We keep getting asked by councils and road contractors for something to mow banks that are too steep for a person to walk behind a machine. I'd like us to build a radio-controlled tracked mower, about 400 a year. The operator stands somewhere safe, up to 150 m away, and drives and mows from the handset. It should cut a strip 520 mm wide, and he should be able to set the cutting height from the handset too, anywhere from 25 to 110 mm.

It has to climb 45 degree banks, and drive on and off them at the foot without grounding. On the flat I want at least 3 km/h. Crews are out all day with no socket nearby. Refuelling on site is fine, going home to charge isn't. Our chargers and service kit are all 24 V, so anything electric on it should be as well. It travels on a small trailer, so keep it inside 1,100 mm by 1,100 mm, and under 190 kg. It also has to get under crash barriers and low branches, so no taller than 550 mm.

People will drive it into stumps and walls at full push, forwards and backwards, and it must carry on working afterwards. It lives in wet grass, gets rained on and gets hosed down. And if the radio drops out or someone hits a stop button, the tracks must stop and hold on the slope, and whatever drives the blades must shut off. That one isn't up for discussion.

---

**What a 45 degree bank asks of each track**

I budget 145 kg. The pieces add up to an estimated 167 kg, still to be weighed, so I size the drive for that. The band's middle runs 122 mm from the sprocket's axis.

- Climbing 45 degrees: 167 × 9.81 × sin 45 × 0.122 / 2 = 71 N m a track, about 76 with rolling drag.
- Bump: half the weight at 3 g is 2.5 kN on one track.
- Full push: the drive's 140 N m peak gives 2 × 140 / 0.122 = 2.3 kN.

**Power without a socket, and a tail that clears the bank**

| Choice | Taken | Rejected, and why |
|---|---|---|
| Energy | Petrol engine drives the cutter and a 1.5 kW alternator; electric tracks | Battery only: 3 kW for 5 h at 150 Wh/kg is 100 kg of cells, about 240 kg in all. Hydrostatic: pressure hoses to an engine that moves with the deck |
| Engine | On the deck, crankshaft straight to the cutter | On the frame: its drive must follow 107 mm of lift |
| Track motors | Upright inside the frame | Lying rearward they end at y = 500 and reach 11 mm into a 45 degree bank; lying forward they end at y = 54, inside the deck, which reaches y = 140 |
| Lift | Two linked shafts, four hangers | Rear hinge: 107 mm over a 540 mm deck tilts the cut 11 degrees |

The width follows from the cut: a 540 mm deck, side plates 592 mm apart inside, and 160 mm tracks on 790 mm centres.

**Getting the track's pull past a small reducer**

An 800 W motor at 3,000 rpm gives 2.55 N m. Through a 40:1 worm at 70% that is 71 N m at 75 rpm, or 3.45 km/h.

The track's middle lies 99 mm outside the reducer's face, four times as far as the middle of a standard output shaft. Two runs at 0.6 kN of tension plus the peak pull make about 2.4 kN there. So a 6205 bearing stands inside the sprocket, 16.5 mm from the track's middle, in an aluminium housing on the reducer's own bolts. At an estimated 3.1 kN it lasts (14 / 3.1)³ = 92 million turns, or 20,000 h.

The sprocket's 16 cast teeth meet the rubber lugs flat: 580 N / (55 × 9 mm) = 1.2 MPa with one lug loaded.

**Tracks that hang outside flat plates**

A bump's 2.46 kN acts 96.5 mm outside the plate's middle: 237 N m. On 200 mm of 5 mm plate that would be 284 MPa, above the 235 MPa yield of S235, and too near the 355 of S355 for a bump that is only assumed. Instead four ribs pass it to a side rail, and the rail to a 30 × 40 × 3 main tube through both plates: 63 MPa.

Each beam carries four pairs of 76 mm wheels without suspension. The idler slides 25 mm back to take the track and 15 mm forward as it stretches.

**Raising the deck with its engine**

Two actuators turn the front shaft, and tie rods turn the rear one alike. A 65 mm stroke at 6 mm/s moves the cut from 20 to 127 mm in 11 s. Deck and engine weigh about 40 kg: 392 × 107 / 65 / 2 = 320 N each on average, against 1,500 N. Both actuators share one shaft, so they cannot rack the deck. Drag links take pushes on the nose, and rub blocks guide the deck sideways with 2 mm of play on each side.

**Blades 7 mm from a wall**

At 3,200 rpm the tips run at 87 m/s. Two swinging blades fold back from stones. A gusset stiffens the front wall, since a stump pushes it towards them. There is no clutch: the cutter turns whenever the engine runs. It must get an electric clutch that brakes it whenever the current stops; room for that has to be found.

**Stopping when the radio goes**

Loss of signal, or the stop button, drops the main contactor and earths the ignition. Spring brakes then hold 4 × 40 = 160 N m at each sprocket, even without worm friction.

Batteries, controllers and board sit in a gasketed box at the rear, with one gland for each cable. The controllers give their heat to its floor; the regulator stands outside. Cables to the deck hang in slack loops.

**Pieces at 400 machines a year**

| Pieces | Material | Process and what it asks |
|---|---|---|
| Side plates, beams, ribs, posts, links | S235; side plates S355MC | Laser, folded where needed; flat blanks |
| Frame tubes, rails, sliders | S235 | Sawn hollow section |
| Front bumper; blade carrier | S355 | Laser; bumper ends rolled |
| Deck | S235, 3 mm | Laser, folded, corners welded |
| Hood, lamp housings, rear box | DC01, 1.5 mm | Laser, folded, welded |
| Tooth wheels | Cast steel | Investment-cast: 3 mm walls, used as cast |
| Bearing housings | 6061-T6 | Turned; seat left uncoated |
| Axles, pulleys, cutter hub | C45 | Turned |
| Road wheels, 6,400 a year | PA6-GF30 | Injection-moulded, bore reamed |
| Blades | 42CrMo4 | Laser, folded, hardened, ground |
| Flaps | EPDM | Die-cut |

Engine, alternator, gearmotors, actuators, tracks, belt, bearings, radio and electrical units are bought, except the control board.

**Order of assembly and service**

1. Weld and coat the frame.
2. Fit sliders, bogies and idler wheels, then gearmotors, bearing housings and sprockets.
3. Fit the front lift shaft, hood, rear shaft and lamps.
4. Build the deck on a bench, raise it and pin it.
5. Lower in the wired box; fit batteries, lid and guards.
6. Lever the tracks on with the idlers back, then tension and clamp.

Six clipped pins release the deck from its links. The belt covers come off with the cutter in place.

**Check against the brief**

- Cut 520 mm wide: met to within 1 mm, 519 over the tips. The tracks span 950 mm, so passes must overlap.
- Height 25 to 110 mm: met, 20 to 127.
- 45 degrees: missed for continuous work. The motors hold about 40 degrees, and 45 for a while. At the 190 kg limit each must give 800 × 76 × 190 / (167 × 71) = 975 W, with its peak still held to 140 N m; the ratings of reducer and controller have to be checked. Grip, tipping and engine oiling are to be tested. First, tipping has to be worked out from the centre of mass, and the engine's maker must approve 45 degrees, or another engine is needed. Tracks that grip with less than tan 45 = 1 times their load need spikes.
- Foot of the bank: missed in wet grass, where the tracks sink in. As drawn, the tail clears a firm 45 degree bank by only about 1 mm. It must rise by 1 / cos 45 = 1.4 times the depth that the tracks sink into wet grass, which has to be measured.
- 3 km/h: met, 3.45.
- All day without a socket: to be tested. I estimate that the alternator alone keeps up 2.2 km/h on 40 degrees; for full speed the batteries help for a quarter of an hour.
- 24 V: met. Two 12 V batteries in series feed 24 V motors, actuators, lamps and starter; only the board's logic and the receiver run on 5 V.
- 1,100 × 1,100 mm: met, 977 wide over the bumper's ends and 946 long, or 961 with the idlers fully forward.
- 550 mm high: met, 479 at the guards, with the handset off the hood.
- 190 kg: to be weighed. The 167 kg estimate leaves 23 for the clutch, the stronger motors, the buffers and the stiffer deck walls.
- Full push, rear: met for a steady push on the bumper tube, where 2.3 kN × 592 mm / 4 gives 142 MPa against 235. Missed for a stump that passes under the tube: from 120 to 165 mm high it meets the 1.5 mm box, and one below 78 mm can reach the deck's rear wall, which has no gusset to hold it off the blades. The box must rise off the floor tube, which then takes the stump, by 45 mm plus the tail's own rise, with its regulator and front glands moved clear of the lid tube. The deck's rear wall must be stiffened for 2.3 kN. At full speed it is missed: the machine carries 167 × 0.96² / 2 = 77 J, but the tube yields after 3.8 kN × 2.2 mm / 2 = 4 J, with the box 12 mm behind it. Both ends need buffers for that energy, the rear one clear of a 45 degree bank, then a test.
- Full push, front: missed for a low stump. The deck's nose leads the bumper. If one drag link takes 2 kN, its mount on the side plate reaches an estimated 220 MPa, and a stump at the deck's corner puts 2.3 × (270 + 228) / (2 × 228) = 2.5 kN on the nearer link: 220 × 2.5 / 2 = 275 MPa, past the 235 of S235. So the side plates are S355MC, which yields at 355 and takes their tight fold. The deck's front wall is too weak, though. A stump that catches its lower edge between gusset and corner pushes 89 mm below the deck's top, and 270 mm of 3 mm wall, taken as a plain cantilever, then reach 2,300 × 89 / 405 = 505 MPa. That edge must be stiffened for 2.3 kN too, in the little room between flap and blades. A wall meets the tracks first; idlers, tension screws and ribs have to be worked out for 2.3 kN.
- Stop: missed for the blades, to be tested for the tracks. The brakes hold 160 N m against the 71 that a 45 degree bank asks, but without a clutch the blades run on after the engine dies, for a time still to be measured. The handset must get a stop button like the box's, and the stop a second way to cut the tracks, in case the contactor welds shut.
- 150 m of radio, rain and hosing: to be tested. The box's splash-proof breathers and open drain holes must give way to jet-proof ones first.

**Next**

The model below has none of these changes yet.

1. Draw the clutch, the handset's stop button, the second way to cut the tracks, the buffers and the deck's stiffer front and rear walls: no machine is released without them.
2. Check the reducer first, since a larger one needs other holes in the side plates, and measure how far the tracks sink. Then redraw plates, tail and box together; the frame's release waits for them.
3. Choose the motors and controllers before series release; trials can start with the present ones.

design.py (build123d, millimetres) builds the pieces and their assembly, and ends with product, the parts list, where each made piece names the folder of its shop programs. Its other words: bodies: what moves as one, the first standing still; joins: how the copies of a body hold; joints: a tree, each at 0 in the pose drawn; loops: pins that close a linkage; couples: gears, screws, belts and cables; cables: drawn only; order: each copy with the way it comes from, and how far; show: about six seconds of the product at work; yearly: how many are made in a year; spec: the ratings, loads, sizes and flows of such a product; drives: what moves each axis; tools: tool points with their payload. Part 1 of 4:

FILE: design.py
"""Radio-controlled tracked petrol-electric mower, 520 mm cut. x runs to the machine's left, y to the rear, z up."""
import math

from build123d import *


SIDES = (1, -1)  # left, right

# Tracks and wheels
TRACK_X, TRACK_W, LINKS = 395, 160, 40  # rubber track 160 x 48 x 40
BAND, TREAD = 12, 12
LUG_H, LUG_ROOT, LUG_TIP, LUG_W = 13, 27, 17, 60
RUN_Z = BAND + TREAD  # the face that the wheels run on
IDLER_Y, IDLER_R, IDLER_SPOKES = -332, 95, 6
SPROCKET_Y, SPROCKET_R, SPROCKET_SPOKES = 277, 116, 7
SPROCKET_TEETH, TOOTH_TIP, TOOTH_ROOT, TOOTH_WALL = 16, 17, 22.6, 3  # the teeth bear on the lugs over their whole width
TOOTH_FOOT, TOOTH_WEB = SPROCKET_R - LUG_H - 2, 4
IDLER_Z, SPROCKET_Z = RUN_Z + IDLER_R, RUN_Z + SPROCKET_R
RIM_T, SPOKE_T, IDLER_RIM_W, SPROCKET_RIM_W = 5, 4, 24, 20
WHEEL_GAP, SPROCKET_GAP = 34, 33  # from the track's middle to the rims
IDLER_SPOKE_X, SPROCKET_SPOKE_X = 50, 44
IDLER_HUB_D, SPROCKET_HUB_D, SPROCKET_HUB_OUT = 36, 42, 52  # the hub ends so far outside the track's middle
SPROCKET_HUB_IN, HUB_STEP, HUB_STEP_D = 9, 2, 31  # and so far inside, with a step that bears on the bearing's inner ring
DRUM_D, DRUM_WALL, DRUM_L = 70, 3, 43  # it carries the inner spokes round the bearing housing
INNER_SPOKE_X, INNER_SPOKE_ROOT, INNER_SPOKE_TIP, INNER_SPOKE_FILLET = 37, 36, 14, 12
ROAD_R, ROAD_W, ROAD_PITCH, ROAD_MID = 38, 26, 99, -31
ROAD_Z = RUN_Z + ROAD_R - 0.5  # the load presses the wheels into the rubber
ROAD_YS = [ROAD_MID + (k - 1.5) * ROAD_PITCH for k in range(4)]
ROAD_WEB, ROAD_END, ROAD_WALL = 16, 22, 4  # from the bearing's face: the web's middle, the hub's end
ROLLER_Y, ROLLER_R, ROLLER_W = -205, 30, 22
TOP_RUN = 2 * math.atan2(SPROCKET_Z - IDLER_Z, SPROCKET_Y - IDLER_Y)  # the slope of the track's upper run, which lies on the roller
ROLLER_Z = IDLER_Z + (IDLER_R - ROLLER_R + (ROLLER_Y - IDLER_Y) * math.sin(TOP_RUN)) / math.cos(TOP_RUN)
ROAD_BEARING, IDLER_BEARING = (15, 21.4, 35, 11), (20, 28.6, 47, 14)  # 6202, 6204: bore, inner ring, outside, width
ROAD_BOSS_D, IDLER_BOSS_D, BOSS_L = 42, 58, 62
SHAFT_FIT, BOSS_PLAY, END_FLOAT = 0.01, 0.01, 0.4  # the inner rings are tight (m5); the outer rings slide (H7) and float
KNURL_D, KNURL_FIT = 13, 0.08  # the road wheels are pressed onto knurled ends
ROAD_AXLE_L, SEAT_END, IDLER_AXLE_L = BOSS_L + 2 * ROAD_END, BOSS_L / 2 - 0.3, 98

# Track beams
BEAM_W, BEAM_T, BEAM_TOP, BEAM_LOW, BEAM_FRONT, BEAM_REAR = 63, 4, 150, 90, -250, 158
BOGIE_T, BOGIE_SCREW_Z, BOGIE_SCREWS = 6, 108, (30, 155)  # screws: each way from the middle of the wheels
SHIM_T = 0.5  # takes up what folding and coating leave between bogie and beam
STUD_YS, SLIDE_BACK, SLIDE_ON = (0, 108), 25, 15  # the idler slides back to take the track, and on as it stretches
SLIDER, SLIDER_WALL, SLIDER_REAR, HEAD_HOLE, NECK_HOLE = 40, 3, 128, 25, 10.5
GUIDE_D, GUIDE_YS, GUIDE_Z, GUIDE_PLAY = 12, (-225, 70), 132, 0.5  # cross pins guide the slider between the beam's legs
SLIDER_Z = BEAM_TOP - BEAM_T - SLIDER / 2
ROLLER_BRACKET_T, TENSION_SCREW_L = 10, 90
TENSION_Z, TENSION_T, TENSION_TAB_Y, TENSION_LUG_Y = 168, 12, -292, -246
OUTRIGGER_T, OUTRIGGER_YS, OUTRIGGER_ARM = 5, (-155, -110, 105, 150), 12  # ribs round the side rail carry the beam

# Frame
PLATE_X, PLATE_T, WING_Z, WING_X, WING_FRONT, WING_REAR = 296, 5, 305, 370, -303, 326
CROSS, TUBE_WALL, RIVET_HOLE, RIVET_HEAD = (30, 40), 2, 9, 1.5  # M6 blind rivet nuts
RAIL_FRONT, RAIL_Z, MAIN_Y, MAIN_WALL = -160, 135, 187, 3  # a rail outside each plate leads the track's moment into the main tube
RAIL_X, RAIL_REAR = PLATE_X + PLATE_T + CROSS[0], MAIN_Y - CROSS[0] / 2
SHELF_Z, SHELF_T, SHELF_REAR, UPSTAND_X, UPSTAND_Z = 295, 3, -305, 150, 334
UPSTAND_SCREW_X, UPSTAND_SCREW_Z = 107, 313  # a screw stands behind each end of the lamps' loom
BUMPER_Y, BUMPER_T, BUMPER_H = -375, 6, 40
BUMPER_KNEE, BUMPER_R, BUMPER_SWEEP, BUMPER_END, BUMPER_RISE = 385, 90, 34, 60, 11
HORN_BAR_H, HORN_H, HORN_R = 38, 22, 14
REAR_BUMPER_Y, REAR_BUMPER_Z = 477, 185
FLOOR_TUBE_Y, LID_TUBE_Z = 380, 275

# Hood, guards and lamps
HOOD_X, HOOD_T, HOOD_R, HOOD_LAND = 375, 1.5, 12, 8
HOOD_FLAT, HOOD_DROP = HOOD_X - HOOD_T - HOOD_R, HOOD_T + HOOD_R + HOOD_LAND
HOOD_LINE = [(-155, 330), (-155, 388), (5, 424), (220, 411), (220, 307)]  # its outside, from the cheek's foot to the rear
WELL_FRONT_X, WELL_REAR_X, WELL_LOW = 210, 173, 380
SKIRT_FRONT, SKIRT_LOW, SKIRT_TOP = -310, 285, HOOD_LINE[0][1] - 1
NOSE_TURN, NOSE_L = 38, 63
HOOD_SCREW_Z, HOOD_TAB, HOOD_TAB_HOLE = 325, (26, 23, 3), (14, 14)
LADDER_X, LADDER_W, LADDER_T, RUNGS, RUNG_PITCH, RUNG_W, RAIL_W = 361, 80, 2, 8, 28, 7, 8.5
LADDER_SLOPE, LADDER_L, RAIL_H, RAIL_ROOT_H = 15, 240, 11, 20
BRACKET_FRONT, BRACKET_SLOPE, BRACKET_L = (-10, 463), 21, 45
STAY_T, STAY_H, STAY_SCREW, EAR_SCREW_Z = 12, 22, (12, 442), 376
LAMP_X, LAMP_UP, LAMP_D, LAMP_LEAN, LAMP_Y = 226, 63, 76, 10, -360
LAMP_FACE = [(126, 4), (296, 4), (353, 80), (353, 109), (201, 109)]
LAMP_T, SLATS, SLAT_PITCH, SLAT_W = 1.5, 11, 8, 2
LAMP_DEPTH, ROOF_RELIEF, RELIEF_X = 42, 6, 255  # the roof is cut back where the lever and the drive arms swing past
LAMP_FOOT_X, LAMP_SCREW_XS, LAMP_SCREW_Y = 176, (192, 276), -324
STRUT_X, STRUT_W, STRUT_T = 287, 12, 3
CLIP_X, CLIP_Y, CLIP_T, CLIP_LEGS, LOOM_D = 96, -333, 1.2, 2.6, 10
LEAD_D, WING_CLIP, LANE_CLIP_YS, LANE_CLIP_Z = 5, (316, 64), (120, -200), 271  # clips for the actuators' and the lamps' cables
RADIO_AT, RADIO_TURN, RADIO_D = (-16, 72), 14, 46
AERIAL_AT, AERIAL_TURN = (-5, 128), -4

# Deck lift: the front and the rear shaft carry like levers, so the deck stays level
FRONT_SHAFT, REAR_SHAFT = Vector(0, -272, 407), Vector(0, 185, 444)
SHAFT_D, SHAFT_WALL, JOURNAL_D, POST_T, POST_W = 28, 3, 16, 25, 32
FRONT_POST_X, REAR_POST_X = 334, 318  # inner faces
FRAME_PLAY, SHAFT_PLAY, SHAFT_SHIM = 2, 0.5, 2  # a welded post may stand so far off; the rear shaft is shimmed to suit
FRONT_END, REAR_END = FRONT_POST_X - SHAFT_PLAY, REAR_POST_X - SHAFT_PLAY - SHAFT_SHIM  # of the shafts, over their plugs
PLUG_COLLAR, PLUG_RECESS = 3, 4
POST_FOOT_Z, POST_BOLT_YS = 362, (-238, -207)
LEVER_X, LEVER_T, LINK_T, ARM_T = 268, 8, 6, 4
LEVER_R, LEVER_ANGLE = 100, 52  # to the hanger; angles run from straight down toward the rear
TIE_R, ARM_R, ARM_ANGLE = 62, 80, 7
PIVOT_D, PIVOT_L, COLLAR_L, TIE_BUSH_L, PIN_D, PIN_HOLE = 12, 7, 5, 9, 10, 10.5
ACTUATOR_X, ACTUATOR_EYE, ACTUATOR_REAR, STROKE = 307, 20, Vector(0, -10, 332), 65
BRACKET_W = 24
DECK_PIN, DRAG_X = Vector(0, -317, 201), 224
DRAG_PIVOT = Vector(0, 20, 240)
STAND_OFF_D, STAND_FOOT_D, STAND_FOOT_T = 25, 54, 5  # the foot spreads a drag link's push over the side plate

# Deck and cutter
DECK_W, DECK_T, DECK_Z, DECK_H, CRANK_Y = 540, 3, 172, 92, -130  # steel reaches 5 below the cut on all four sides, behind the flaps too
PORT_X, DECK_LIP = 195, 28  # clippings leave at the rear corners, where the flap cannot fold as far as the blades
RIB_L, RIB_H, RIB_TOE, RIB_TAIL, RIB_NOTCH = 154, 57, 12, 6, 5  # a gusset above the blades holds the front wall off them
FLAP_W, FLAP_H, FLAP_T, FLAP_SCREWS, FLAP_PITCH, FLAP_SCREW_Z = 544, 102, 3, 8, 70, 160
FLAP_SLITS, SLIT_H, FLAP_WASHER = (-190, -63, 63, 190), 70, (6.4, 18, 1.6)
STOOL_T, STOOL_BORE, ENGINE_PCD = 5, 140, 203  # three-bolt flange of vertical-shaft mower engines
ENGINE_Z = DECK_Z + STOOL_T
CRANK_D, SHOULDER_Z, BELT_Z, PULLEY_W = 25, 166, 151, 20
CRANK_PULLEY_D, ALT_PULLEY_D, BELT_SPAN, ALT_SHAFT_D, ALT_BOLT_X, ALT_EAR = 120, 80, 195.4, 17, 68, 10  # cogged V-belt XPA 707
BELT_W, BELT_H, BELT_OVER, GROOVE_H, GROOVE_FLANK = 12.7, 10, 2.8, 14, 18  # section SPA, with one flank angle for both pulleys
BELT_SLACK, BELT_TAKE_UP = 15, 12  # the alternator slides so far to take the belt, and to tension it
ALT_Y = CRANK_Y + BELT_SPAN
JACK_Y, JACK_T, JACK_UP, JACK_DEPTH = 127, 6, 11, 34  # a screw draws the alternator back
COVER_X, COVER_T, COVER_Z, COVER_FRONT, COVER_REAR = 107, 1.5, 128, -205, 128
COVER_SCREWS = [(s * 122, y) for y in (-170, -105, 105) for s in SIDES]
RUB_AT, RUB_D, RUB_GAP = (-145, 150), 30, 2  # blocks that hold the deck between the side plates on a slope
RUB_L = PLATE_X - DECK_W / 2 - RUB_GAP
CUT_Z, CUT_D, BLADE_T, BLADE_W, BLADE_PIVOT = 85, 520, 4, 50, 165
BLADE_BUSH_D, BUSH_FLANGE, SPIGOT_D = 22, 3, 14
CARRIER_T, CARRIER_BOLT_R, HUB_D, HUB_TOP = 5, 27, 42, 150
CARRIER_Z = CUT_Z + BLADE_T + 0.5

# Gearmotors and rear box
GEARBOX_W, GEARBOX_PCD, GEARBOX_PILOT, WORM_OFFSET, OUTPUT_D = 92, 85, 70, 50, 25  # NMRV 050
MOTOR_W, MOTOR_L, BRAKE_D, BRAKE_L, WORM_END = 86, 115, 87, 36, 72
GEARBOX_X, MOTOR_Y, MOTOR_Z = PLATE_X - GEARBOX_W / 2, SPROCKET_Y + WORM_OFFSET, SPROCKET_Z + WORM_END  # the motors stand upright inside the frame
OUTPUT_NECK_D, SPROCKET_BEARING = 32, (OUTPUT_D, 33.6, 52, 15)  # 6205: bore, inner ring, outside, width
BEARING_X = TRACK_X - SPROCKET_HUB_IN - SPROCKET_BEARING[3]  # its inner face: it stands inside the sprocket, and takes the track's pull off the reducer
HOUSING_X, HOUSING_D, HOUSING_BORE, HOUSING_FLOAT = PLATE_X + PLATE_T, 59, 48, 1.5  # the outer ring floats; the reducer holds the shaft endwise
HOUSING_FLANGE_D, HOUSING_FLANGE_T, HOUSING_ROOT, HOUSING_SPIGOT, HOUSING_HOLE = 104, 8, 3, 1.5, 9
BOX_X, BOX_T, BOX_FRONT, BOX_REAR, BOX_LOW, BOX_TOP = 185, 1.5, 250, 450, 120, 320
FLOOR_Z, BOX_SCREW_X, DRAIN = BOX_LOW + BOX_T, 172, (176, 440, 4)
BATTERY, BATTERY_X = (151, 98, 95), 78  # 12 V 12 Ah block
FUSE_PITCH, POLE_D, POLE_IN, POLE_H = 30, 10, 10, 6  # a MIDI fuse links the two inner poles
PAD, PAD_SQUEEZE, PAD_Z = (290, 30, 10), 3, 150  # one strip presses the batteries down, another back against their stop
BATTERY_Y, BATTERY_STOP = BOX_FRONT + BOX_T + PAD[2] - PAD_SQUEEZE + BATTERY[1] / 2, (300, 15, 3)
TRAY_Y, TRAY_W, TRAY_T, TRAY_RIB, TRAY_SCREW_X = 321, 76, 2, 18, 172
TRAY_Z = FLOOR_Z + BATTERY[2] + PAD[2] - PAD_SQUEEZE + TRAY_T
BOARD, BOARD_T, BOARD_HOLES, BOARD_LIFT = (170, 74), 1.6, (160, 64), 8
BOARD_Z = TRAY_Z + BOARD_LIFT
PLUGS = {"supply": (-62, -28), "right actuator": (-12, -28), "left actuator": (12, -28), "lamps": (40, -28), "ignition": (62, -28), "receiver": (78, 10),
         "left controller": (60, 30), "contactor": (22, 30), "voltmeter": (-12, 30), "stop": (-34, 30), "right controller": (-60, 30), "starter": (-78, 12)}  # sockets on the board
CONTROLLER_X, CONTROLLER_Y, CONTROLLER_SCREW = 112, 402, 58
CONTACTOR_SCREW, STARTER_X, STARTER_SCREW, RECEIVER_X, RECEIVER_SCREW = 30, -122, 28, 122, 28
REGULATOR, REGULATOR_Z, REGULATOR_SCREW = (110, 80, 32), 185, 62
EARTH_BAR, EARTH_X, EARTH_Z, EARTH_SCREW = (70, 20, 18), -100, 205, 42
PANEL_Z, MAIN_X, CHARGE_X, METER_X, DRIVE_X, BOARD_X, SOCKET_X = 262, 141, 99, 62, 24, -58, -94
BREAKER_XS = (CHARGE_X, DRIVE_X, -DRIVE_X, BOARD_X)
VENTS, STOP_Y = ((0, 148), (-148, 276)), 335  # a low and a high breather air the batteries
GLAND_XS = {"lamps": 166, "aerial": 122, "regulator plus": 96, "left actuator": 44, "right actuator": -44, "ignition": -68, "engine earth": -94, "starter": -122, "regulator minus": -166}
GLAND_Z, MOTOR_GLAND, BRAKE_GLAND = 241, (404, 235), (426, 268)  # one gland for each cable
GASKET, GASKET_SQUEEZE, LID_PLAY, LID_SKIRT = (10, 5), 1.5, 0.3, 19
LID_Z, LID_SCREW_X, LID_SCREW_Y, LID_SCREW_Z = BOX_TOP + GASKET[1] - GASKET_SQUEEZE, 160, 266, 311
CLINCH_HOLE = {4: 5.4, 6: 8.7}

UP = (Align.CENTER, Align.CENTER, Align.MIN)
DOWN = (Align.CENTER, Align.CENTER, Align.MAX)


def swing(radius, angle):
    """From a lift shaft to a pin on its lever."""
    return Vector(0, radius * math.sin(math.radians(angle)), -radius * math.cos(math.radians(angle)))


def yz(v):
    return (v.Y, v.Z)


def polar(radius, angle):
    return (radius * math.cos(math.radians(angle)), radius * math.sin(math.radians(angle)))


def hood_z(y):
    (y0, z0), (y1, z1) = HOOD_LINE[1:3] if y < HOOD_LINE[2][0] else HOOD_LINE[2:4]
    return z0 + (z1 - z0) * (y - y0) / (y1 - y0)


SHAFT_STEP = REAR_SHAFT - FRONT_SHAFT
LEVER_TIP = FRONT_SHAFT + swing(LEVER_R, LEVER_ANGLE)
TIE_PIN = FRONT_SHAFT + swing(TIE_R, ARM_ANGLE)
ARM_PIN = FRONT_SHAFT + swing(ARM_R, ARM_ANGLE)
ACTUATOR_L = (ARM_PIN - ACTUATOR_REAR).length
ACTUATOR_OUT = 23  # how far the rods stand out at a cut of 85
HANGER_X = LEVER_X - COLLAR_L - PIVOT_L / 2
DECK_LUG_X = HANGER_X - LINK_T - 0.5
TIE_X = LEVER_X + LEVER_T + 0.5 + LEVER_T / 2
GUIDE_L = BEAM_W - 2 * (BEAM_T + GUIDE_PLAY)
STAY_X = LADDER_X - LADDER_T - STAY_T / 2
DRAG_LINK_X = DRAG_X + 0.5 + LINK_T / 2
FORK = ACTUATOR_EYE / 2 + 0.5
STAND_OFF_L = PLATE_X - DRAG_LINK_X - PIVOT_L / 2 - COLLAR_L
HOOD_TOP = Plane((0, *HOOD_LINE[2]), x_dir=(1, 0, 0), z_dir=(0, HOOD_LINE[2][1] - HOOD_LINE[3][1], HOOD_LINE[3][0] - HOOD_LINE[2][0]))
LADDER_TOP = tuple(Vector(*BRACKET_FRONT) + Vector(*polar(2 * LADDER_T, BRACKET_SLOPE - 90)))[:2]
NOSE = Plane((HOOD_FLAT + polar(HOOD_R, -NOSE_TURN)[0], SKIRT_FRONT + polar(HOOD_R, -NOSE_TURN)[1], SHELF_Z), x_dir=(*polar(1, 270 - NOSE_TURN), 0), z_dir=(0, 0, 1))  # x runs along the inside of the left skirt's nose
NOSE_SCREW = NOSE.from_local_coords((HOOD_TAB_HOLE[0], -HOOD_TAB_HOLE[1]))
LAMP_PLANE = Plane((0, LAMP_Y, SHELF_Z), x_dir=(1, 0, 0), z_dir=(0, *polar(1, 180 - LAMP_LEAN)))


# Sketch and sheet-metal features

def outline(*corners):
    """A face through corners (x, y), rounded where a radius follows."""
    points, edges, ends = [Vector(c[0], c[1]) for c in corners], [], []
    for k, corner in enumerate(corners):
        p, radius = points[k], corner[2] if len(corner) > 2 else 0
        if not radius:
            ends.append((p, p))
            continue
        a, b = (points[k - 1] - p).normalized(), (points[(k + 1) % len(points)] - p).normalized()
        half = math.acos(a.dot(b)) / 2
        ends.append((p + a * radius / math.tan(half), p + b * radius / math.tan(half)))
        edges.append(Edge.make_three_point_arc(ends[-1][0], p + (a + b).normalized() * (radius / math.sin(half) - radius), ends[-1][1]))
    edges += [Edge.make_line(a[1], b[0]) for a, b in zip(ends, ends[1:] + ends[:1]) if (a[1] - b[0]).length > 1e-6]
    face = Face(Wire(edges))
    return face if face.normal_at().Z > 0 else -face


def inset(line, by):
    """An open line moved to its left."""
    points = [Vector(*p) for p in line]
    lefts = [Vector(0, 0, 1).cross(b - a).normalized() for a, b in zip(points, points[1:])]
    return [tuple(p + (a + b) * by / (1 + a.dot(b)))[:2] for p, a, b in zip(points, lefts[:1] + lefts, lefts + lefts[-1:])]


def bent(line, t, radius):
    """The section of a strip that lies to the left of line (to the right if t is negative), bent at this inside radius."""
    p, near, far = [Vector(*c) for c in line], list(line), inset(line, t)
    for k in range(1, len(p) - 1):
        outside = (p[k] - p[k - 1]).cross(p[k + 1] - p[k]).Z * t > 0
        near[k], far[k] = (*near[k], radius + abs(t) * outside), (*far[k], radius + abs(t) * (not outside))
    return outline(*near, *far[::-1])


def web(*eyes):
    """The face that a band round these circles (x, y, radius) encloses; they are listed anticlockwise."""
    runs = []
    for a, b in zip(eyes, eyes[1:] + eyes[:1]):
        way = math.degrees(math.atan2(b[1] - a[1], b[0] - a[0]) - math.acos((a[2] - b[2]) / math.dist(a[:2], b[:2])))
        runs.append((way, *(Vector(c[0], c[1]) + Vector(*polar(c[2], way)) for c in (a, b))))
    edges = [Edge.make_line(a, b) for _, a, b in runs]
    for eye, before, after in zip(eyes, runs[-1:] + runs, runs):
        middle = before[0] + (after[0] - before[0]) % 360 / 2
        edges.append(Edge.make_three_point_arc(before[2], Vector(eye[0], eye[1]) + Vector(*polar(eye[2], middle)), after[1]))
    face = Face(Wire(edges))
    return face if face.normal_at().Z > 0 else -face


def flange(plane, a, b, t, angle, radius, leaf):
    """A flange on the sheet that stands t thick on plane. It leaves the edge a to b on its left and folds up by angle.
    leaf: its height past the bend, or its face (x along the edge)."""
    start, end = plane.from_local_coords(a), plane.from_local_coords(b)
    root, length = Plane(start, x_dir=end - start, z_dir=plane.z_dir), (end - start).length
    axis = Axis((0, 0, t + radius), (1, 0, 0)) if angle > 0 else Axis((0, 0, -radius), (-1, 0, 0))
    bend = Solid.revolve(Plane.XZ * outline((0, 0), (length, 0), (length, t), (0, t)), abs(angle), axis)
    face = leaf if isinstance(leaf, Face) else outline((0, 0), (length, 0), (length, leaf), (0, leaf))
    return [root * bend, root * Solid.extrude(face, (0, 0, t)).rotate(axis, abs(angle))]


def turned(*corners):
    """Half the section of a round piece, as (radius, z); a third number chamfers that corner."""
    points = []
    for k, c in enumerate(corners):
        p = Vector(c[0], c[1])
        ways = [(Vector(*n[:2]) - p).normalized() for n in (corners[k - 1], corners[(k + 1) % len(corners)])]
        points += [tuple(p + w * c[2])[:2] for w in ways] if len(c) > 2 else [c]
    return Plane.XZ * outline(*points)


def tapped(d, depth, drilled, z, way=-1):
    """A blind tapped hole's half section, from the point of its drill out to its mouth at z."""
    core = {4: 3.3, 5: 4.2, 6: 5, 8: 6.8, 10: 8.5}[d] / 2
    return [(0, z + way * (drilled + 0.6 * core)), (core, z + way * drilled), (core, z + way * depth), (d / 2, z + way * depth), (d / 2, z, 0.4)]


def bore(at, way, d, depth):
    """A hole of this depth that goes in at a point."""
    return Solid.make_cylinder(d / 2, depth, Plane(at, z_dir=way))


def blind_tap(at, way, d, depth):
    return Plane(at, z_dir=way) * Solid.revolve(turned(*tapped(d, depth, depth + 5, 0, 1)[:-1], (d / 2, 0), (0, 0)), 360, Axis.Z)


def keyway(d, width, depth, z0, z1):
    """A hub's keyway toward +x, to DIN 6885."""
    return Solid.make_box(d / 2 + depth, width, z1 - z0, Plane((0, -width / 2, z0)))


# Frame, welded

def reducer_bolts():
    return [(SPROCKET_Y + y, SPROCKET_Z + z) for y, z in (polar(GEARBOX_PCD / 2, a) for a in (45, 135, 225, 315))]


def side_plate():
    edge, wing = WING_Z - 2 * PLATE_T, WING_X - PLATE_X - 2 * PLATE_T
    front, tube_z, long = BUMPER_Y + BUMPER_T, SHELF_Z - SHELF_T, WING_REAR - WING_FRONT
    tail, tail_low, tail_top = REAR_BUMPER_Y + CROSS[0] / 2 + 3, REAR_BUMPER_Z - CROSS[1] / 2 - 3, REAR_BUMPER_Z + CROSS[1] / 2 + 4
    with BuildPart() as plate:
        with BuildSketch(Plane.YZ.offset(PLATE_X)):
            add(outline((front, 135, 10), (-310, 95, 20), (-200, 70, 20), (-100, 70, 10), (-100, 252, 30), (-35, 252, 15), (-5, 205, 20), (45, 205, 20), (75, 252, 15), (142, 252, 20),
                        (142, 172, 15), (95, 172, 10), (95, 92, 10), (210, 72, 30), (402, 72, 10), (tail, tail_low, 6), (tail, tail_top, 6), (388, 225, 20), (WING_REAR, 262), (WING_REAR, edge),
                        (WING_FRONT, edge), (WING_FRONT, tube_z), (front, tube_z), (front, 248), (-322, 244, 8), (-322, 215, 8), (front, 203, 12)))
            add(outline((-285, 118, 15), (-174, 90, 15), (-174, 252, 20), (-285, 252, 20)), mode=Mode.SUBTRACT)  # windows
            add(outline((350, 135, 15), (425, 135, 15), (450, 160, 10), (450, 190, 10), (350, 206, 15)), mode=Mode.SUBTRACT)
            with Locations((MAIN_Y, RAIL_Z)):
                RectangleRounded(CROSS[0] + 0.4, CROSS[1] + 0.4, 1.5 * MAIN_WALL, mode=Mode.SUBTRACT)
            with Locations((SPROCKET_Y, SPROCKET_Z)):
                Circle(GEARBOX_PILOT / 2 + 0.3, mode=Mode.SUBTRACT)
            with Locations(reducer_bolts()):
                Circle(4.25, mode=Mode.SUBTRACT)
            with Locations((ROAD_MID + BOGIE_SCREWS[1], BOGIE_SCREW_Z)):
                Circle(7, mode=Mode.SUBTRACT)  # way in for the rearmost bogie screw
        extrude(amount=PLATE_T)
        add(flange(Plane.YZ.offset(PLATE_X), (WING_FRONT, edge), (WING_REAR, edge), PLATE_T, 90, PLATE_T, outline((0, 0), (long, 0), (long, wing, HORN_R + 2), (0, wing))))
        with BuildSketch(Plane.XY.offset(WING_Z)):  # the front post is set to its shaft
            with Locations([(FRONT_POST_X + POST_T / 2, y) for y in POST_BOLT_YS]):
                SlotCenterToCenter(2 * FRAME_PLAY, 9)
        extrude(amount=-PLATE_T, mode=Mode.SUBTRACT)
        add(bore((*WING_CLIP, WING_Z), (0, 0, -1), 4, PLATE_T), mode=Mode.SUBTRACT)
    return plate.part


def make_side_plate_left():
    with BuildPart() as plate:
        add(side_plate())
        add([bore((PLATE_X, y, LANE_CLIP_Z), (1, 0, 0), 4, PLATE_T) for y in LANE_CLIP_YS], mode=Mode.SUBTRACT)  # for the lamp cable's clips
    return plate.part


def make_side_plate_right():
    return mirror(side_plate(), Plane.YZ)


def box_tube(width, height, wall, length):
    """A length of rectangular hollow section along x."""
    with BuildPart() as tube:
        with BuildSketch(Plane.YZ):
            RectangleRounded(width, height, 1.5 * wall)
            RectangleRounded(width - 2 * wall, height - 2 * wall, 0.5 * wall, mode=Mode.SUBTRACT)
        extrude(amount=length / 2, both=True)
    return tube.part


def make_cross_tube():
    with BuildPart() as tube:
        add(box_tube(*CROSS, TUBE_WALL, 2 * PLATE_X))
        add(bore((0, 0, -CROSS[1] / 2), (0, 0, 1), 5, TUBE_WALL), mode=Mode.SUBTRACT)  # vent
    return tube.part


def make_lid_tube():
    with BuildPart() as tube:
        add(make_cross_tube())
        add([bore((s * BOX_SCREW_X, CROSS[0] / 2, 0), (0, -1, 0), RIVET_HOLE, TUBE_WALL) for s in SIDES], mode=Mode.SUBTRACT)
    return tube.part


def make_floor_tube():
    with BuildPart() as tube:
        add(make_cross_tube())
        add([bore((s * BOX_SCREW_X, 0, CROSS[1] / 2), (0, 0, -1), RIVET_HOLE, TUBE_WALL) for s in SIDES], mode=Mode.SUBTRACT)
    return tube.part


def make_main_tube():
    """It runs through both side plates, just behind the deck, and closes the ends of the side rails."""
    return box_tube(*CROSS, MAIN_WALL, 2 * RAIL_X)


def make_side_rail():
    return box_tube(*CROSS, TUBE_WALL, RAIL_REAR - RAIL_FRONT)


def make_outrigger():
    """A rib that is welded to side plate, rail and beam. Its origin lies on the plate, level with the rail's middle."""
    reach, half = TRACK_X - BEAM_W / 2 - PLATE_X - PLATE_T, CROSS[1] / 2 + OUTRIGGER_ARM
    with BuildPart() as rib:
        with BuildSketch():
            add(outline((0, -half), (reach, -half), (reach, BEAM_TOP - 2 * BEAM_T - RAIL_Z), (CROSS[0] + OUTRIGGER_ARM, half, 8), (0, half)))
            RectangleRounded(2 * CROSS[0], CROSS[1] + 0.4, 1.5 * TUBE_WALL, mode=Mode.SUBTRACT)
        extrude(amount=OUTRIGGER_T / 2, both=True)
    return rib.part


def make_track_beam():
    half = BEAM_W / 2
    with BuildPart() as beam:
        with BuildSketch(Plane.XZ.offset(-BEAM_REAR)):
            add(bent([(half, BEAM_LOW), (half, BEAM_TOP), (-half, BEAM_TOP), (-half, BEAM_LOW)], BEAM_T, BEAM_T))
        extrude(amount=BEAM_REAR - BEAM_FRONT)
        with BuildSketch(Plane.YZ):
            add(outline((BEAM_REAR, BEAM_LOW + 22), (BEAM_REAR - 14, BEAM_LOW), (BEAM_REAR, BEAM_LOW)))
            with Locations([(ROAD_MID + s * y, BOGIE_SCREW_Z) for s in SIDES for y in BOGIE_SCREWS]):
                Circle(3.5)
        extrude(amount=half, both=True, mode=Mode.SUBTRACT)
        with BuildSketch(Plane.XY.offset(BEAM_TOP)):  # slots for the slider's clamp bolts
            with Locations([(0, y + (SLIDE_BACK - SLIDE_ON) / 2) for y in STUD_YS]):
                SlotCenterToCenter(SLIDE_BACK + SLIDE_ON, 11, rotation=90)
        extrude(amount=-BEAM_T, mode=Mode.SUBTRACT)
    return beam.part


def make_tension_lug():
    with BuildPart() as lug:
        with BuildSketch():
            add(outline((-18, BEAM_TOP - TENSION_Z), (18, BEAM_TOP - TENSION_Z), (14, 14, 8), (-14, 14, 8)))
            Circle(6, mode=Mode.SUBTRACT)
        extrude(amount=TENSION_T)
    return lug.part


def make_roller_bracket():
    with BuildPart() as bracket:
        with BuildSketch():
            add(outline((-16, BEAM_TOP - ROLLER_Z), (16, BEAM_TOP - ROLLER_Z), (10, 10, 9), (-10, 10, 9)))
            Circle(4, mode=Mode.SUBTRACT)
        extrude(amount=ROLLER_BRACKET_T / 2, both=True)
    return bracket.part


def make_front_shelf():
    front, edge = BUMPER_Y + BUMPER_T, SHELF_REAR - 2 * SHELF_T
    half = [(326, front), (368, SKIRT_FRONT - 5), (368, SHELF_REAR), (UPSTAND_X + 4, SHELF_REAR), (UPSTAND_X + 4, edge - 3), (UPSTAND_X, edge - 3), (UPSTAND_X, edge)]
    under = Plane.XY.offset(SHELF_Z - SHELF_T)
    with BuildPart() as shelf:
        with BuildSketch(under):
            add(outline(*half, *[(-x, y) for x, y in half[::-1]]))
            for x, y, d in ((LAMP_X, LAMP_SCREW_Y, 9), *[(x, LAMP_SCREW_Y, 7) for x in LAMP_SCREW_XS], (CLIP_X, CLIP_Y, CLINCH_HOLE[4]), (NOSE_SCREW.X, NOSE_SCREW.Y, CLINCH_HOLE[6])):
                with Locations((x, y), (-x, y)):
                    Circle(d / 2, mode=Mode.SUBTRACT)
        extrude(amount=SHELF_T)
        high = UPSTAND_Z - SHELF_Z - SHELF_T
        add(flange(under, (-UPSTAND_X, edge), (UPSTAND_X, edge), SHELF_T, 90, SHELF_T, outline((0, 0), (2 * UPSTAND_X, 0), (2 * UPSTAND_X, high, 5), (0, high, 5))))
        add([bore((s * UPSTAND_SCREW_X, SHELF_REAR, UPSTAND_SCREW_Z), (0, -1, 0), CLINCH_HOLE[6], SHELF_T) for s in SIDES], mode=Mode.SUBTRACT)
    return shelf.part


def make_front_bumper():
    back, low, h, rise, end = Plane.XZ.offset(-BUMPER_Y - BUMPER_T), SHELF_Z - BUMPER_H, BUMPER_H, BUMPER_RISE, BUMPER_END
    with BuildPart() as bumper:
        with BuildSketch(back):
            with Locations((0, low + h / 2)):
                Rectangle(2 * BUMPER_KNEE, h)
        extrude(amount=BUMPER_T)
        tip = outline((0, 0), (h, 0), (h, 12, 90), (h + rise, end, 3), (rise, end, 5), (0, 12, 90))  # the ends sweep back and turn up
        horn = flange(back, (-BUMPER_KNEE, low), (-BUMPER_KNEE, SHELF_Z), BUMPER_T, -BUMPER_SWEEP, BUMPER_R, tip)
        add(horn + [s.mirror(Plane.YZ) for s in horn])
    return bumper.part


def make_rear_horn_left():
    """It stands on the wing's rear corner, and ends at the motor."""
    front, inner, top, corner = HOOD_LINE[-1][0] + 2, PLATE_X + 2 * PLATE_T, WING_Z + HORN_BAR_H, HORN_R + BUMPER_T + 1
    with BuildPart() as horn:
        with BuildSketch(Plane.XY.offset(WING_Z)):
            add(bent([(HOOD_X, front), (HOOD_X, WING_REAR), (inner, WING_REAR)], BUMPER_T, HORN_R))
        extrude(amount=HORN_BAR_H + HORN_H)
        with BuildSketch(Plane.XZ.offset(-WING_REAR)):  # the tip stays on the corner
            add(outline((inner, top + HORN_H), (inner, top), (HOOD_X - corner - 4, top, 5), (HOOD_X - corner, top + HORN_H)))
        extrude(amount=BUMPER_T, mode=Mode.SUBTRACT)
        with BuildSketch(Plane.YZ):
            add(outline((front, top), (WING_REAR - corner - 14, top, 20), (WING_REAR - corner, top + HORN_H), (front, top + HORN_H)))
        extrude(amount=HOOD_X, mode=Mode.SUBTRACT)
    return horn.part


def make_rear_horn_right():
    return mirror(make_rear_horn_left(), Plane.YZ)


def make_rear_post():
    foot, back = WING_Z - REAR_SHAFT.Z, HOOD_LINE[-1][0] - HOOD_T - REAR_SHAFT.Y
    with BuildPart() as post:
        with BuildSketch():
            add(outline((-POST_W / 2, foot), (back, foot), (back, foot + 34), (POST_W / 2, foot + 55, 15), (POST_W / 2, POST_W / 2, POST_W / 2), (-POST_W / 2, POST_W / 2, POST_W / 2)))
            Circle(JOURNAL_D / 2 + 1, mode=Mode.SUBTRACT)
        extrude(amount=POST_T / 2, both=True)
        add(blind_tap((back, HOOD_SCREW_Z - REAR_SHAFT.Z, 0), (-1, 0, 0), 6, 14), mode=Mode.SUBTRACT)
    return post.part


def make_actuator_bracket():
    """A short length of channel along x; z = 0 stands on the wing."""
    wide, pin = FORK + ARM_T, ACTUATOR_REAR.Z - WING_Z
    with BuildPart() as bracket:
        Box(BRACKET_W, 2 * wide, pin + BRACKET_W / 2, align=UP)
        with Locations((0, 0, ARM_T)):
            Box(BRACKET_W, 2 * FORK, pin + BRACKET_W, align=UP, mode=Mode.SUBTRACT)
        add(bore((0, -wide, pin), (0, 1, 0), PIN_HOLE, 2 * wide), mode=Mode.SUBTRACT)
    return bracket.part


def make_stand_off():
    r, foot = STAND_OFF_D / 2, STAND_FOOT_D / 2
    with BuildPart() as post:
        revolve(turned((0, 0), (foot, 0, 1), (foot, STAND_FOOT_T, 0.5), (r, STAND_FOOT_T, 2), (r, STAND_OFF_L, 1), *tapped(8, 14, 19, STAND_OFF_L)[::-1]), Axis.Z)
    return post.part


# Rear box

def floor_nuts():
    """Clinch nuts in the floor: x, y, thread."""
    return ([(s * TRAY_SCREW_X, TRAY_Y, 6) for s in SIDES]
            + [(s * CONTROLLER_X + k * CONTROLLER_SCREW, CONTROLLER_Y, 4) for s in SIDES for k in SIDES]
            + [(k * CONTACTOR_SCREW, CONTROLLER_Y, 4) for k in SIDES])


def tray_nuts():
    return [(x, TRAY_Y + k * y) for x, y in ((STARTER_X, STARTER_SCREW), (RECEIVER_X, RECEIVER_SCREW)) for k in SIDES]


def board_holes():
    x, y = BOARD_HOLES[0] / 2, BOARD_HOLES[1] / 2
    return [(a * x, b * y) for a in SIDES for b in SIDES] + [(0, y), (26, -y), (-26, -y)]  # the last three stand behind the plugs


def make_box_floor():
    """Floor and front, screwed to the floor tube and the lid tube."""
    half, rear = BOX_X - BOX_T, BOX_REAR - BOX_T
    with BuildPart() as floor:
        with BuildSketch(Plane.YZ):
            add(bent([(BOX_FRONT, BOX_TOP), (BOX_FRONT, BOX_LOW), (rear, BOX_LOW)], BOX_T, BOX_T))
        extrude(amount=half, both=True)
        fillet(floor.edges().filter_by(Axis.Z).group_by(Axis.Y)[-1], 2 * BOX_T)
        front = [(x, GLAND_Z, 12.3) for x in GLAND_XS.values()] + [(s * x, z, d) for s in SIDES for x, z, d in ((REGULATOR_SCREW, REGULATOR_Z, CLINCH_HOLE[4]), (BOX_SCREW_X, LID_TUBE_Z, 8))]
        add([bore((x, BOX_FRONT, z), (0, 1, 0), d, BOX_T) for x, z, d in front], mode=Mode.SUBTRACT)
        add([bore((x, y, BOX_LOW), (0, 0, 1), CLINCH_HOLE[d], BOX_T) for x, y, d in floor_nuts()], mode=Mode.SUBTRACT)
        add([bore((s * x, y, BOX_LOW), (0, 0, 1), d, BOX_T) for s in SIDES for x, y, d in ((BOX_SCREW_X, FLOOR_TUBE_Y, 8), DRAIN)], mode=Mode.SUBTRACT)
    return floor.part


def make_box_shell():
    """The rear with the switches, and both sides; seam-welded to the floor."""
    with BuildPart() as shell:
        with BuildSketch(Plane.XY.offset(BOX_LOW)):
            add(bent([(BOX_X, BOX_FRONT), (BOX_X, BOX_REAR), (-BOX_X, BOX_REAR), (-BOX_X, BOX_FRONT)], BOX_T, BOX_T))
        extrude(amount=BOX_TOP - BOX_LOW)
        sides = [(*MOTOR_GLAND, 16.3), (*BRAKE_GLAND, 12.3), (LID_SCREW_Y, LID_SCREW_Z, CLINCH_HOLE[6])]
        add([bore((-BOX_X, y, z), (1, 0, 0), d, 2 * BOX_X) for y, z, d in sides], mode=Mode.SUBTRACT)
        panel = [(METER_X, PANEL_Z, 29), (MAIN_X, PANEL_Z, 22.3), (SOCKET_X, PANEL_Z, 16.3), *[(x, PANEL_Z, 12.3) for x in BREAKER_XS], *[(*p, 25.3) for p in VENTS]]
        nuts = [hole for s in SIDES for hole in ((s * LID_SCREW_X, LID_SCREW_Z, CLINCH_HOLE[6]), (EARTH_X + s * EARTH_SCREW, EARTH_Z, CLINCH_HOLE[4]))]
        add([bore((x, BOX_REAR, z), (0, -1, 0), d, BOX_T) for x, z, d in panel + nuts], mode=Mode.SUBTRACT)
    return shell.part


def make_box_lid():
    """Its skirt hangs outside the walls all round; it carries the stop button."""
    top, half, front, rear = Plane.XY.offset(LID_Z), BOX_X + LID_PLAY - BOX_T, BOX_FRONT - 2 * LID_PLAY + BOX_T, BOX_REAR - BOX_T
    corners = [(-half, front), (-half, rear), (half, rear), (half, front)]
    with BuildPart() as lid:
        with BuildSketch(top):
            add(outline(*corners))
            with Locations((0, STOP_Y)):
                Circle(11.15, mode=Mode.SUBTRACT)
        extrude(amount=BOX_T)
        for a, b in zip(corners, corners[1:] + corners[:1]):
            step = (Vector(*b) - Vector(*a)).normalized() * 0.5
            add(flange(top, tuple(Vector(*a) + step)[:2], tuple(Vector(*b) - step)[:2], BOX_T, -90, BOX_T, LID_SKIRT))
        add([bore((s * LID_SCREW_X, BOX_REAR, LID_SCREW_Z), (0, 1, 0), 7, BOX_T) for s in SIDES], mode=Mode.SUBTRACT)
        add(bore((-2 * BOX_X, LID_SCREW_Y, LID_SCREW_Z), (1, 0, 0), 7, 4 * BOX_X), mode=Mode.SUBTRACT)
    return lid.part


def make_battery_stop():
    with BuildPart() as stop:
        Box(*BATTERY_STOP, align=(Align.CENTER, Align.MIN, Align.MAX))
    return stop.part


def make_battery_tray():
    """Holds both batteries down and carries the board, the receiver and the starter relay; a rib along its rear edge keeps it flat."""
    leg, foot, under = BATTERY_X + BATTERY[0] / 2 + 2.5, TRAY_SCREW_X + 9, TRAY_Z - TRAY_T
    with BuildPart() as tray:
        with BuildSketch(Plane.XZ.offset(-TRAY_Y)):
            add(bent([(-foot, FLOOR_Z), (-leg, FLOOR_Z), (-leg, under), (leg, under), (leg, FLOOR_Z), (foot, FLOOR_Z)], TRAY_T, TRAY_T))
        extrude(amount=TRAY_W / 2, both=True)
        add(flange(Plane.XY.offset(under), (8 - leg, TRAY_Y + TRAY_W / 2), (leg - 8, TRAY_Y + TRAY_W / 2), TRAY_T, -90, TRAY_T, TRAY_RIB))
        add([bore((s * TRAY_SCREW_X, TRAY_Y, FLOOR_Z), (0, 0, 1), 7, TRAY_T) for s in SIDES], mode=Mode.SUBTRACT)
        add([bore((x, y, TRAY_Z), (0, 0, -1), CLINCH_HOLE[4], TRAY_T) for x, y in tray_nuts()], mode=Mode.SUBTRACT)
        add([bore((x, TRAY_Y + y, TRAY_Z), (0, 0, -1), 4.2, TRAY_T) for x, y in board_holes()], mode=Mode.SUBTRACT)
    return tray.part


def make_control_board():
    with BuildPart() as board:
        with BuildSketch():
            Rectangle(*BOARD)
            with Locations(board_holes()):
                Circle(1.6, mode=Mode.SUBTRACT)
        extrude(amount=BOARD_T)
    return board.part


# Running gear

def track_places(phase):
    """A plane on the band's inside at each link: x along the run, z outward. Phase 0 starts behind the sprocket."""
    a, b = Vector(IDLER_Y, IDLER_Z), Vector(SPROCKET_Y, SPROCKET_Z)
    top = 90 + math.degrees(TOP_RUN)
    run, r0, r1 = b.X - a.X, IDLER_R + BAND / 2, SPROCKET_R + BAND / 2
    parts = [(b, SPROCKET_R, 0, top, math.radians(top) * r1), (b, SPROCKET_R, top, top, run), (a, IDLER_R, top, 270, math.radians(270 - top) * r0),
             (a, IDLER_R, 270, 270, run), (b, SPROCKET_R, 270, 360, math.pi / 2 * r1)]
    places = []
    for k in range(LINKS):
        s, rest = (k + phase) * sum(p[4] for p in parts) / LINKS, list(parts)
        while s > rest[0][4]:
            s -= rest.pop(0)[4]
        centre, radius, start, end, length = rest[0]
        angle = start + (end - start) * s / length
        at = centre + Vector(*polar(radius, angle)) + Vector(*polar(s * (start == end), angle + 90))
        places.append(Plane((0, at.X, at.Y), x_dir=(0, *polar(1, angle + 90)), z_dir=(0, *polar(1, angle))))
    return places


def make_track():
    def loop(out):
        return web((IDLER_Y, IDLER_Z, IDLER_R + out), (SPROCKET_Y, SPROCKET_Z, SPROCKET_R + out))
    root = [(-8, 13), (17, 13), (17, 33), (10, 42), (10, 55), (16, 63), (16, 79), (-12, 79), (-12, 66), (-18, 58), (-18, 38), (-8, 28)]
    crown = [(-4, 17), (13, 17), (13, 32), (6, 41), (6, 56), (12, 64), (12, 73), (-8, 73), (-8, 65), (-14, 57), (-14, 39), (-4, 29)]
    with BuildPart() as block:
        for z, corners in ((BAND - 2, root), (BAND + TREAD + 0.5, crown)):
            with BuildSketch(Plane.XY.offset(z)):
                add(outline(*corners))
        loft(ruled=True)
        add(bore((0, -TRACK_W, -IDLER_R), (0, 1, 0), 2 * IDLER_Z, 2 * TRACK_W), mode=Mode.INTERSECT)  # crowned to roll round the idler
    with BuildPart() as lug:
        for z, along, across in ((1, LUG_ROOT + 0.6, LUG_W), (-LUG_H, LUG_TIP, LUG_W - 10)):
            with BuildSketch(Plane.XY.offset(z)):
                Rectangle(along, across)
        loft(ruled=True)
    other = block.part.mirror(Plane.XZ)
    with BuildPart() as track:
        for out, width in ((BAND, TRACK_W), (BAND + 3, 16)):  # the band and the rib between the two rows of tread
            with BuildSketch(Plane.YZ):
                add(loop(out))
                add(loop(0), mode=Mode.SUBTRACT)
            extrude(amount=width / 2, both=True)
        add([p * block.part for p in track_places(0.25)] + [p * other for p in track_places(0.75)] + [p * lug.part for p in track_places(0)])
    return track.part


def bearing_boss(outside, bearing):
    seat, width, half = bearing[2] + BOSS_PLAY, bearing[3] + END_FLOAT / 2, BOSS_L / 2
    with BuildPart() as boss:
        revolve(turned((seat / 2, -half, 0.5), (outside / 2, -half, 0.5), (outside / 2, half, 0.5), (seat / 2, half, 0.5), (seat / 2, half - width),
                       (seat / 2 - 2, half - width), (seat / 2 - 2, width - half), (seat / 2, width - half)), Axis.Z)
    return boss.part


def make_road_boss():
    return bearing_boss(ROAD_BOSS_D, ROAD_BEARING)


def make_idler_boss():
    return bearing_boss(IDLER_BOSS_D, IDLER_BEARING)


def live_axle(length, bearing, knurl=None):
    d, end, shoulder = bearing[0] + SHAFT_FIT, length / 2, BOSS_L / 2 - bearing[3]
    tip = [(knurl / 2, end, 0.8), (knurl / 2, SEAT_END), (d / 2, SEAT_END, 0.4)] if knurl else [(d / 2, end, 0.8)]
    half = [*tapped(8, 16, 21, end), *tip, (d / 2, shoulder), (bearing[0] / 2 + 2.5, shoulder, 0.4)]
    with BuildPart() as axle:
        revolve(turned(*half, *[(c[0], -c[1], *c[2:]) for c in half[::-1]]), Axis.Z)
    return axle.part


def make_road_axle():
    return live_axle(ROAD_AXLE_L, ROAD_BEARING, KNURL_D)


def make_idler_axle():
    return live_axle(IDLER_AXLE_L, IDLER_BEARING)


def bogie_screws():
    return [(y - ROAD_PITCH, BOGIE_SCREW_Z - ROAD_Z) for y in BOGIE_SCREWS]

def make_bogie_plate():
    """Its origin lies midway between its two axles."""
    half, top = ROAD_PITCH / 2, BOGIE_SCREW_Z - ROAD_Z + 13
    with BuildPart() as plate:
        with BuildSketch():
            add(outline((-half - 27, 12, 4), (half + 26, 12, 4), (half + 26, top, 6), (-half - 33, top, 6)))
            with Locations((-half, 0), (half, 0)):
                Circle(ROAD_BOSS_D / 2, mode=Mode.SUBTRACT)
            with Locations(bogie_screws()):
                Circle(3, mode=Mode.SUBTRACT)
        extrude(amount=BOGIE_T / 2, both=True)
    return plate.part


def make_bogie_shim():
    (y0, z), (y1, _) = bogie_screws()
    with BuildPart() as shim:
        with BuildSketch():
            with Locations(((y0 + y1) / 2, z)):
                SlotCenterToCenter(y1 - y0, 20)
            with Locations(bogie_screws()):
                Circle(3.5, mode=Mode.SUBTRACT)
        extrude(amount=SHIM_T / 2, both=True)
    return shim.part


def make_road_wheel():
    """z = 0 bears on the bearing's inner ring. The reamed bore grips the knurl; the screw's flange takes the side thrust."""
    start, r, w, seat = WHEEL_GAP - BOSS_L / 2, ROAD_R, ROAD_WALL, (KNURL_D - KNURL_FIT) / 2
    end, low, high = start + ROAD_W, ROAD_WEB - w / 2, ROAD_WEB + w / 2
    with BuildPart() as wheel:
        revolve(Plane.XZ * outline((seat, 0.8), (seat + 0.6, 0), (10, 0), (10.2, low, 1.5), (r - w - 0.3, low, 1.5), (r - w, start, 1), (r - 0.25, start, 2), (r, ROAD_WEB), (r - 0.25, end, 2), (r - w, end, 1),
                                   (r - w - 0.3, high, 1.5), (10.2, high, 1), (10, ROAD_END), (seat, ROAD_END)), Axis.Z)
        with BuildSketch(Plane.YZ.offset(9)):
            add(outline((-1.4, low + 1), (1.4, low + 1), (1.1, start + 2), (-1.1, start + 2)))  # ribs on the inner side
        rib = extrude(amount=r - w - 8, mode=Mode.PRIVATE)
        with PolarLocations(0, 6):
            add(rib)
    return wheel.part


def make_carrier_roller():
    with BuildPart() as roller:
        revolve(turned((7.1, 0, 0.5), (ROLLER_R, 0, 2), (ROLLER_R, ROLLER_W, 2), (ROLLER_R - 6, ROLLER_W, 1), (ROLLER_R - 6, ROLLER_W - 5), (7.1, ROLLER_W - 5, 0.5)), Axis.Z)
    return roller.part


def make_roller_spindle():
    with BuildPart() as spindle:
        revolve(turned((4.25, -13), (10, -13, 0.5), (10, 0), (7, 0), (7, ROLLER_W - 4.5, 0.5), (4.25, ROLLER_W - 4.5)), Axis.Z)
    return spindle.part


def make_slider():
    """Its origin is the idler's axis; it runs along x toward the rear."""
    lift, length = SLIDER_Z - IDLER_Z, SLIDER_REAR - IDLER_Y
    with BuildPart() as slider:
        with Locations(((length + 12) / 2, 0, lift)):
            add(box_tube(SLIDER, SLIDER, SLIDER_WALL, length - 12))
        add(bore((0, -SLIDER, 0), (0, 1, 0), IDLER_BOSS_D, 2 * SLIDER), mode=Mode.SUBTRACT)
        with Locations([(y - IDLER_Y, 0, lift) for y in STUD_YS]):  # coach bolts go in from below, and their necks cannot turn in the upper wall
            Box(NECK_HOLE, NECK_HOLE, SLIDER, align=UP, mode=Mode.SUBTRACT)
            Cylinder(HEAD_HOLE / 2, SLIDER, align=DOWN, mode=Mode.SUBTRACT)
        add([bore((y - IDLER_Y, -SLIDER, GUIDE_Z - IDLER_Z), (0, 1, 0), GUIDE_D + 0.1, 2 * SLIDER) for y in GUIDE_YS], mode=Mode.SUBTRACT)
    return slider.part


def make_guide_pin():
    with BuildPart() as pin:
        Cylinder(GUIDE_D / 2, GUIDE_L)
        chamfer(pin.edges().filter_by(GeomType.CIRCLE), 1)
    return pin.part


def make_tension_tab():
    with BuildPart() as tab:
        with BuildSketch():
            add(outline((-15, BEAM_TOP - BEAM_T - TENSION_Z), (15, BEAM_TOP - BEAM_T - TENSION_Z), (12, 9, 6), (-12, 9, 6)))
        extrude(amount=TENSION_T)
    return tab.part


def wheel_rim(radius, width):
    with BuildPart() as rim:
        with BuildSketch():
            Circle(radius)
            Circle(radius - RIM_T, mode=Mode.SUBTRACT)
        extrude(amount=width)
    return rim.part


def make_idler_rim():
    return wheel_rim(IDLER_R, IDLER_RIM_W)


def make_sprocket_rim():
    return wheel_rim(SPROCKET_R, SPROCKET_RIM_W)


def make_idler_spokes():
    with BuildPart() as spokes:
        with BuildSketch():
            Circle(37)
            with PolarLocations(0, IDLER_SPOKES):
                add(outline((30, -10), (IDLER_R, -4), (IDLER_R, 4), (30, 10)))
            Circle(IDLER_R - RIM_T, mode=Mode.INTERSECT)
            Circle(IDLER_HUB_D / 2 + 0.1, mode=Mode.SUBTRACT)
        extrude(amount=SPOKE_T)
    return spokes.part


def make_idler_hub():
    """z = 0 bears on the bearing's inner ring."""
    plate, seat, r = IDLER_SPOKE_X + SPOKE_T - BOSS_L / 2, IDLER_AXLE_L / 2 - BOSS_L / 2 + 1, IDLER_BEARING[0] / 2 + 0.05
    with BuildPart() as hub:
        revolve(turned((r, 0, 0.5), (14, 0), (14, 2), (IDLER_HUB_D / 2, 2, 0.5), (IDLER_HUB_D / 2, plate), (31, plate), (31, plate + 3, 0.8), (26, plate + 3), (26, plate + 6, 1),
                       (9, plate + 6), (4.5, plate + 1.5), (4.5, seat), (r, seat)), Axis.Z)
    return hub.part


def make_sprocket_spokes():
    with BuildPart() as spokes:
        with BuildSketch():
            Circle(SPROCKET_R - RIM_T)
            with PolarLocations(0, SPROCKET_SPOKES):
                add(outline((54, -9, 4), (92, -27, 5), (98, 0, 90), (92, 27, 5), (54, 9, 4)), mode=Mode.SUBTRACT)
            Circle(SPROCKET_HUB_D / 2 + 0.1, mode=Mode.SUBTRACT)
        extrude(amount=SPOKE_T)
    return spokes.part


def make_inner_spokes():
    start, root, tip = DRUM_D / 2, INNER_SPOKE_ROOT / 2, INNER_SPOKE_TIP / 2
    with BuildPart() as spokes:
        with BuildSketch() as star:
            with PolarLocations(0, SPROCKET_SPOKES):
                add(outline((0, 0), (start, -root), (SPROCKET_R, -tip), (SPROCKET_R, tip), (start, root)))
            fillet(star.vertices().sort_by_distance((0, 0, 0))[:SPROCKET_SPOKES], INNER_SPOKE_FILLET)
            Circle(SPROCKET_R - RIM_T, mode=Mode.INTERSECT)
            Circle(DRUM_D / 2 + 0.2, mode=Mode.SUBTRACT)
        extrude(amount=SPOKE_T)
    return spokes.part


def make_tooth_wheel():
    """Its hollow teeth stand between the track's drive lugs, with flanks that lie flat on them and round tips that carry the band."""
    flanks = [(TOOTH_FOOT, -TOOTH_ROOT / 2), (SPROCKET_R, -TOOTH_TIP / 2), (SPROCKET_R, TOOTH_TIP / 2), (TOOTH_FOOT, TOOTH_ROOT / 2)]
    with BuildPart() as wheel:
        with BuildSketch():
            with PolarLocations(0, SPROCKET_TEETH):
                add(bent(flanks, TOOTH_WALL, 1.5))
        extrude(amount=LUG_W / 2, both=True)
        with BuildSketch():
            Circle(TOOTH_FOOT + 1.5)
            with PolarLocations(0, SPROCKET_TEETH):
                add(outline(*inset(flanks, TOOTH_WALL / 2)))
            with PolarLocations(0, SPROCKET_SPOKES, 180 / SPROCKET_TEETH):
                add(outline((34, -6, 4), (83, -31, 6), (90, 0, 80), (83, 31, 6), (34, 6, 4)), mode=Mode.SUBTRACT)
            Circle(SPROCKET_HUB_D / 2 + 0.15, mode=Mode.SUBTRACT)
        extrude(amount=TOOTH_WEB / 2, both=True)
        inside = [edge for edge in wheel.edges() if abs(abs(edge.center().Z) - TOOTH_WEB / 2) < 0.01 and edge.center().length > TOOTH_FOOT + 3]
        fillet(inside, 1)
    return wheel.part


def make_sprocket_hub():
    """z = 0 lies in the track's middle. The keyway runs out through the step."""
    start, end, r, step = -SPROCKET_HUB_IN, SPROCKET_HUB_OUT, OUTPUT_D / 2, HUB_STEP_D / 2
    with BuildPart() as hub:
        revolve(turned((r, start, 0.8), (step, start), (step, start + HUB_STEP), (SPROCKET_HUB_D / 2, start + HUB_STEP, 0.8), (SPROCKET_HUB_D / 2, end, 0.8), (r, end, 0.8)), Axis.Z)
        add(keyway(OUTPUT_D, 8, 3.3, start, end), mode=Mode.SUBTRACT)
    return hub.part


def make_sprocket_drum():
    return ring(DRUM_D - 2 * DRUM_WALL, DRUM_D, DRUM_L)


def make_bearing_housing():
    """z = 0 lies on the side plate. Spigot and bolts have play there, so that the bearing centres it on the reducer's shaft before the bolts are tightened."""
    seat, nose, r, t = (SPROCKET_BEARING[2] + BOSS_PLAY) / 2, HOUSING_D / 2, HOUSING_BORE / 2, HOUSING_FLANGE_T
    floor, end = BEARING_X - HOUSING_FLOAT - HOUSING_X, BEARING_X + SPROCKET_BEARING[3] - HOUSING_X
    with BuildPart() as housing:
        revolve(turned((r, -HOUSING_SPIGOT, 0.5), (GEARBOX_PILOT / 2, -HOUSING_SPIGOT, 0.5), (GEARBOX_PILOT / 2, 0), (HOUSING_FLANGE_D / 2, 0, 0.5), (HOUSING_FLANGE_D / 2, t, 0.5),
                       (nose, t, HOUSING_ROOT), (nose, end, 0.8), (seat, end, 0.8), (seat, floor), (r, floor)), Axis.Z)
        with PolarLocations(GEARBOX_PCD / 2, 4, 45):
            Cylinder(HOUSING_HOLE / 2, t, align=UP, mode=Mode.SUBTRACT)
    return housing.part


def make_sprocket_cap():
    with BuildPart() as cap:
        revolve(turned((4.5, -4), (OUTPUT_D / 2 - 0.1, -4, 0.5), (OUTPUT_D / 2 - 0.1, 0), (45, 0), (45, 3, 1), (38, 3), (38, 6, 1.5), (9, 6), (4.5, 1.5)), Axis.Z)
    return cap.part


# Hood, guards and lamps

def hood_shoulder(a, b, corners):
    """The rounded right edge of the hood's facet from a to b (y, z, on its underside), mitred to close on its neighbours at these angles."""
    way, slopes = Vector(0, b[0] - a[0], b[1] - a[1]), [math.tan(math.radians(angle / 2)) for angle in corners]
    facet, axis = Plane((-HOOD_FLAT, *a), x_dir=way, z_dir=(0, -way.Z, way.Y)), Axis((0, 0, -HOOD_R), (-1, 0, 0))

    def ends(drop):
        back = [max(drop, HOOD_T + 0.3) * slope + 0.2 * (slope > 0) for slope in slopes]
        return back[0], way.length - back[1]

    top, low = ends(HOOD_R), ends(HOOD_R + HOOD_LAND)
    bend, leaf = flange(Plane.XY, (0, 0), (way.length, 0), HOOD_T, -90, HOOD_R, outline((top[0], 0), (top[1], 0), (low[1], HOOD_LAND), (low[0], HOOD_LAND)))
    for k, beyond in enumerate((-1, way.length + 1)):
        cuts = [(turn, ends(HOOD_R * (1 - math.cos(math.radians(turn))))[k]) for turn in (-10, 30, 45, 60, 90, 100)]
        bend = bend.cut(Solid.make_loft([Wire.make_polygon([(u, 0, -1), (beyond, 0, -1), (beyond, 0, HOOD_T + 1), (u, 0, HOOD_T + 1)]).rotate(axis, turn) for turn, u in cuts], ruled=True))
    return [facet * s for s in (*bend.solids(), leaf)]
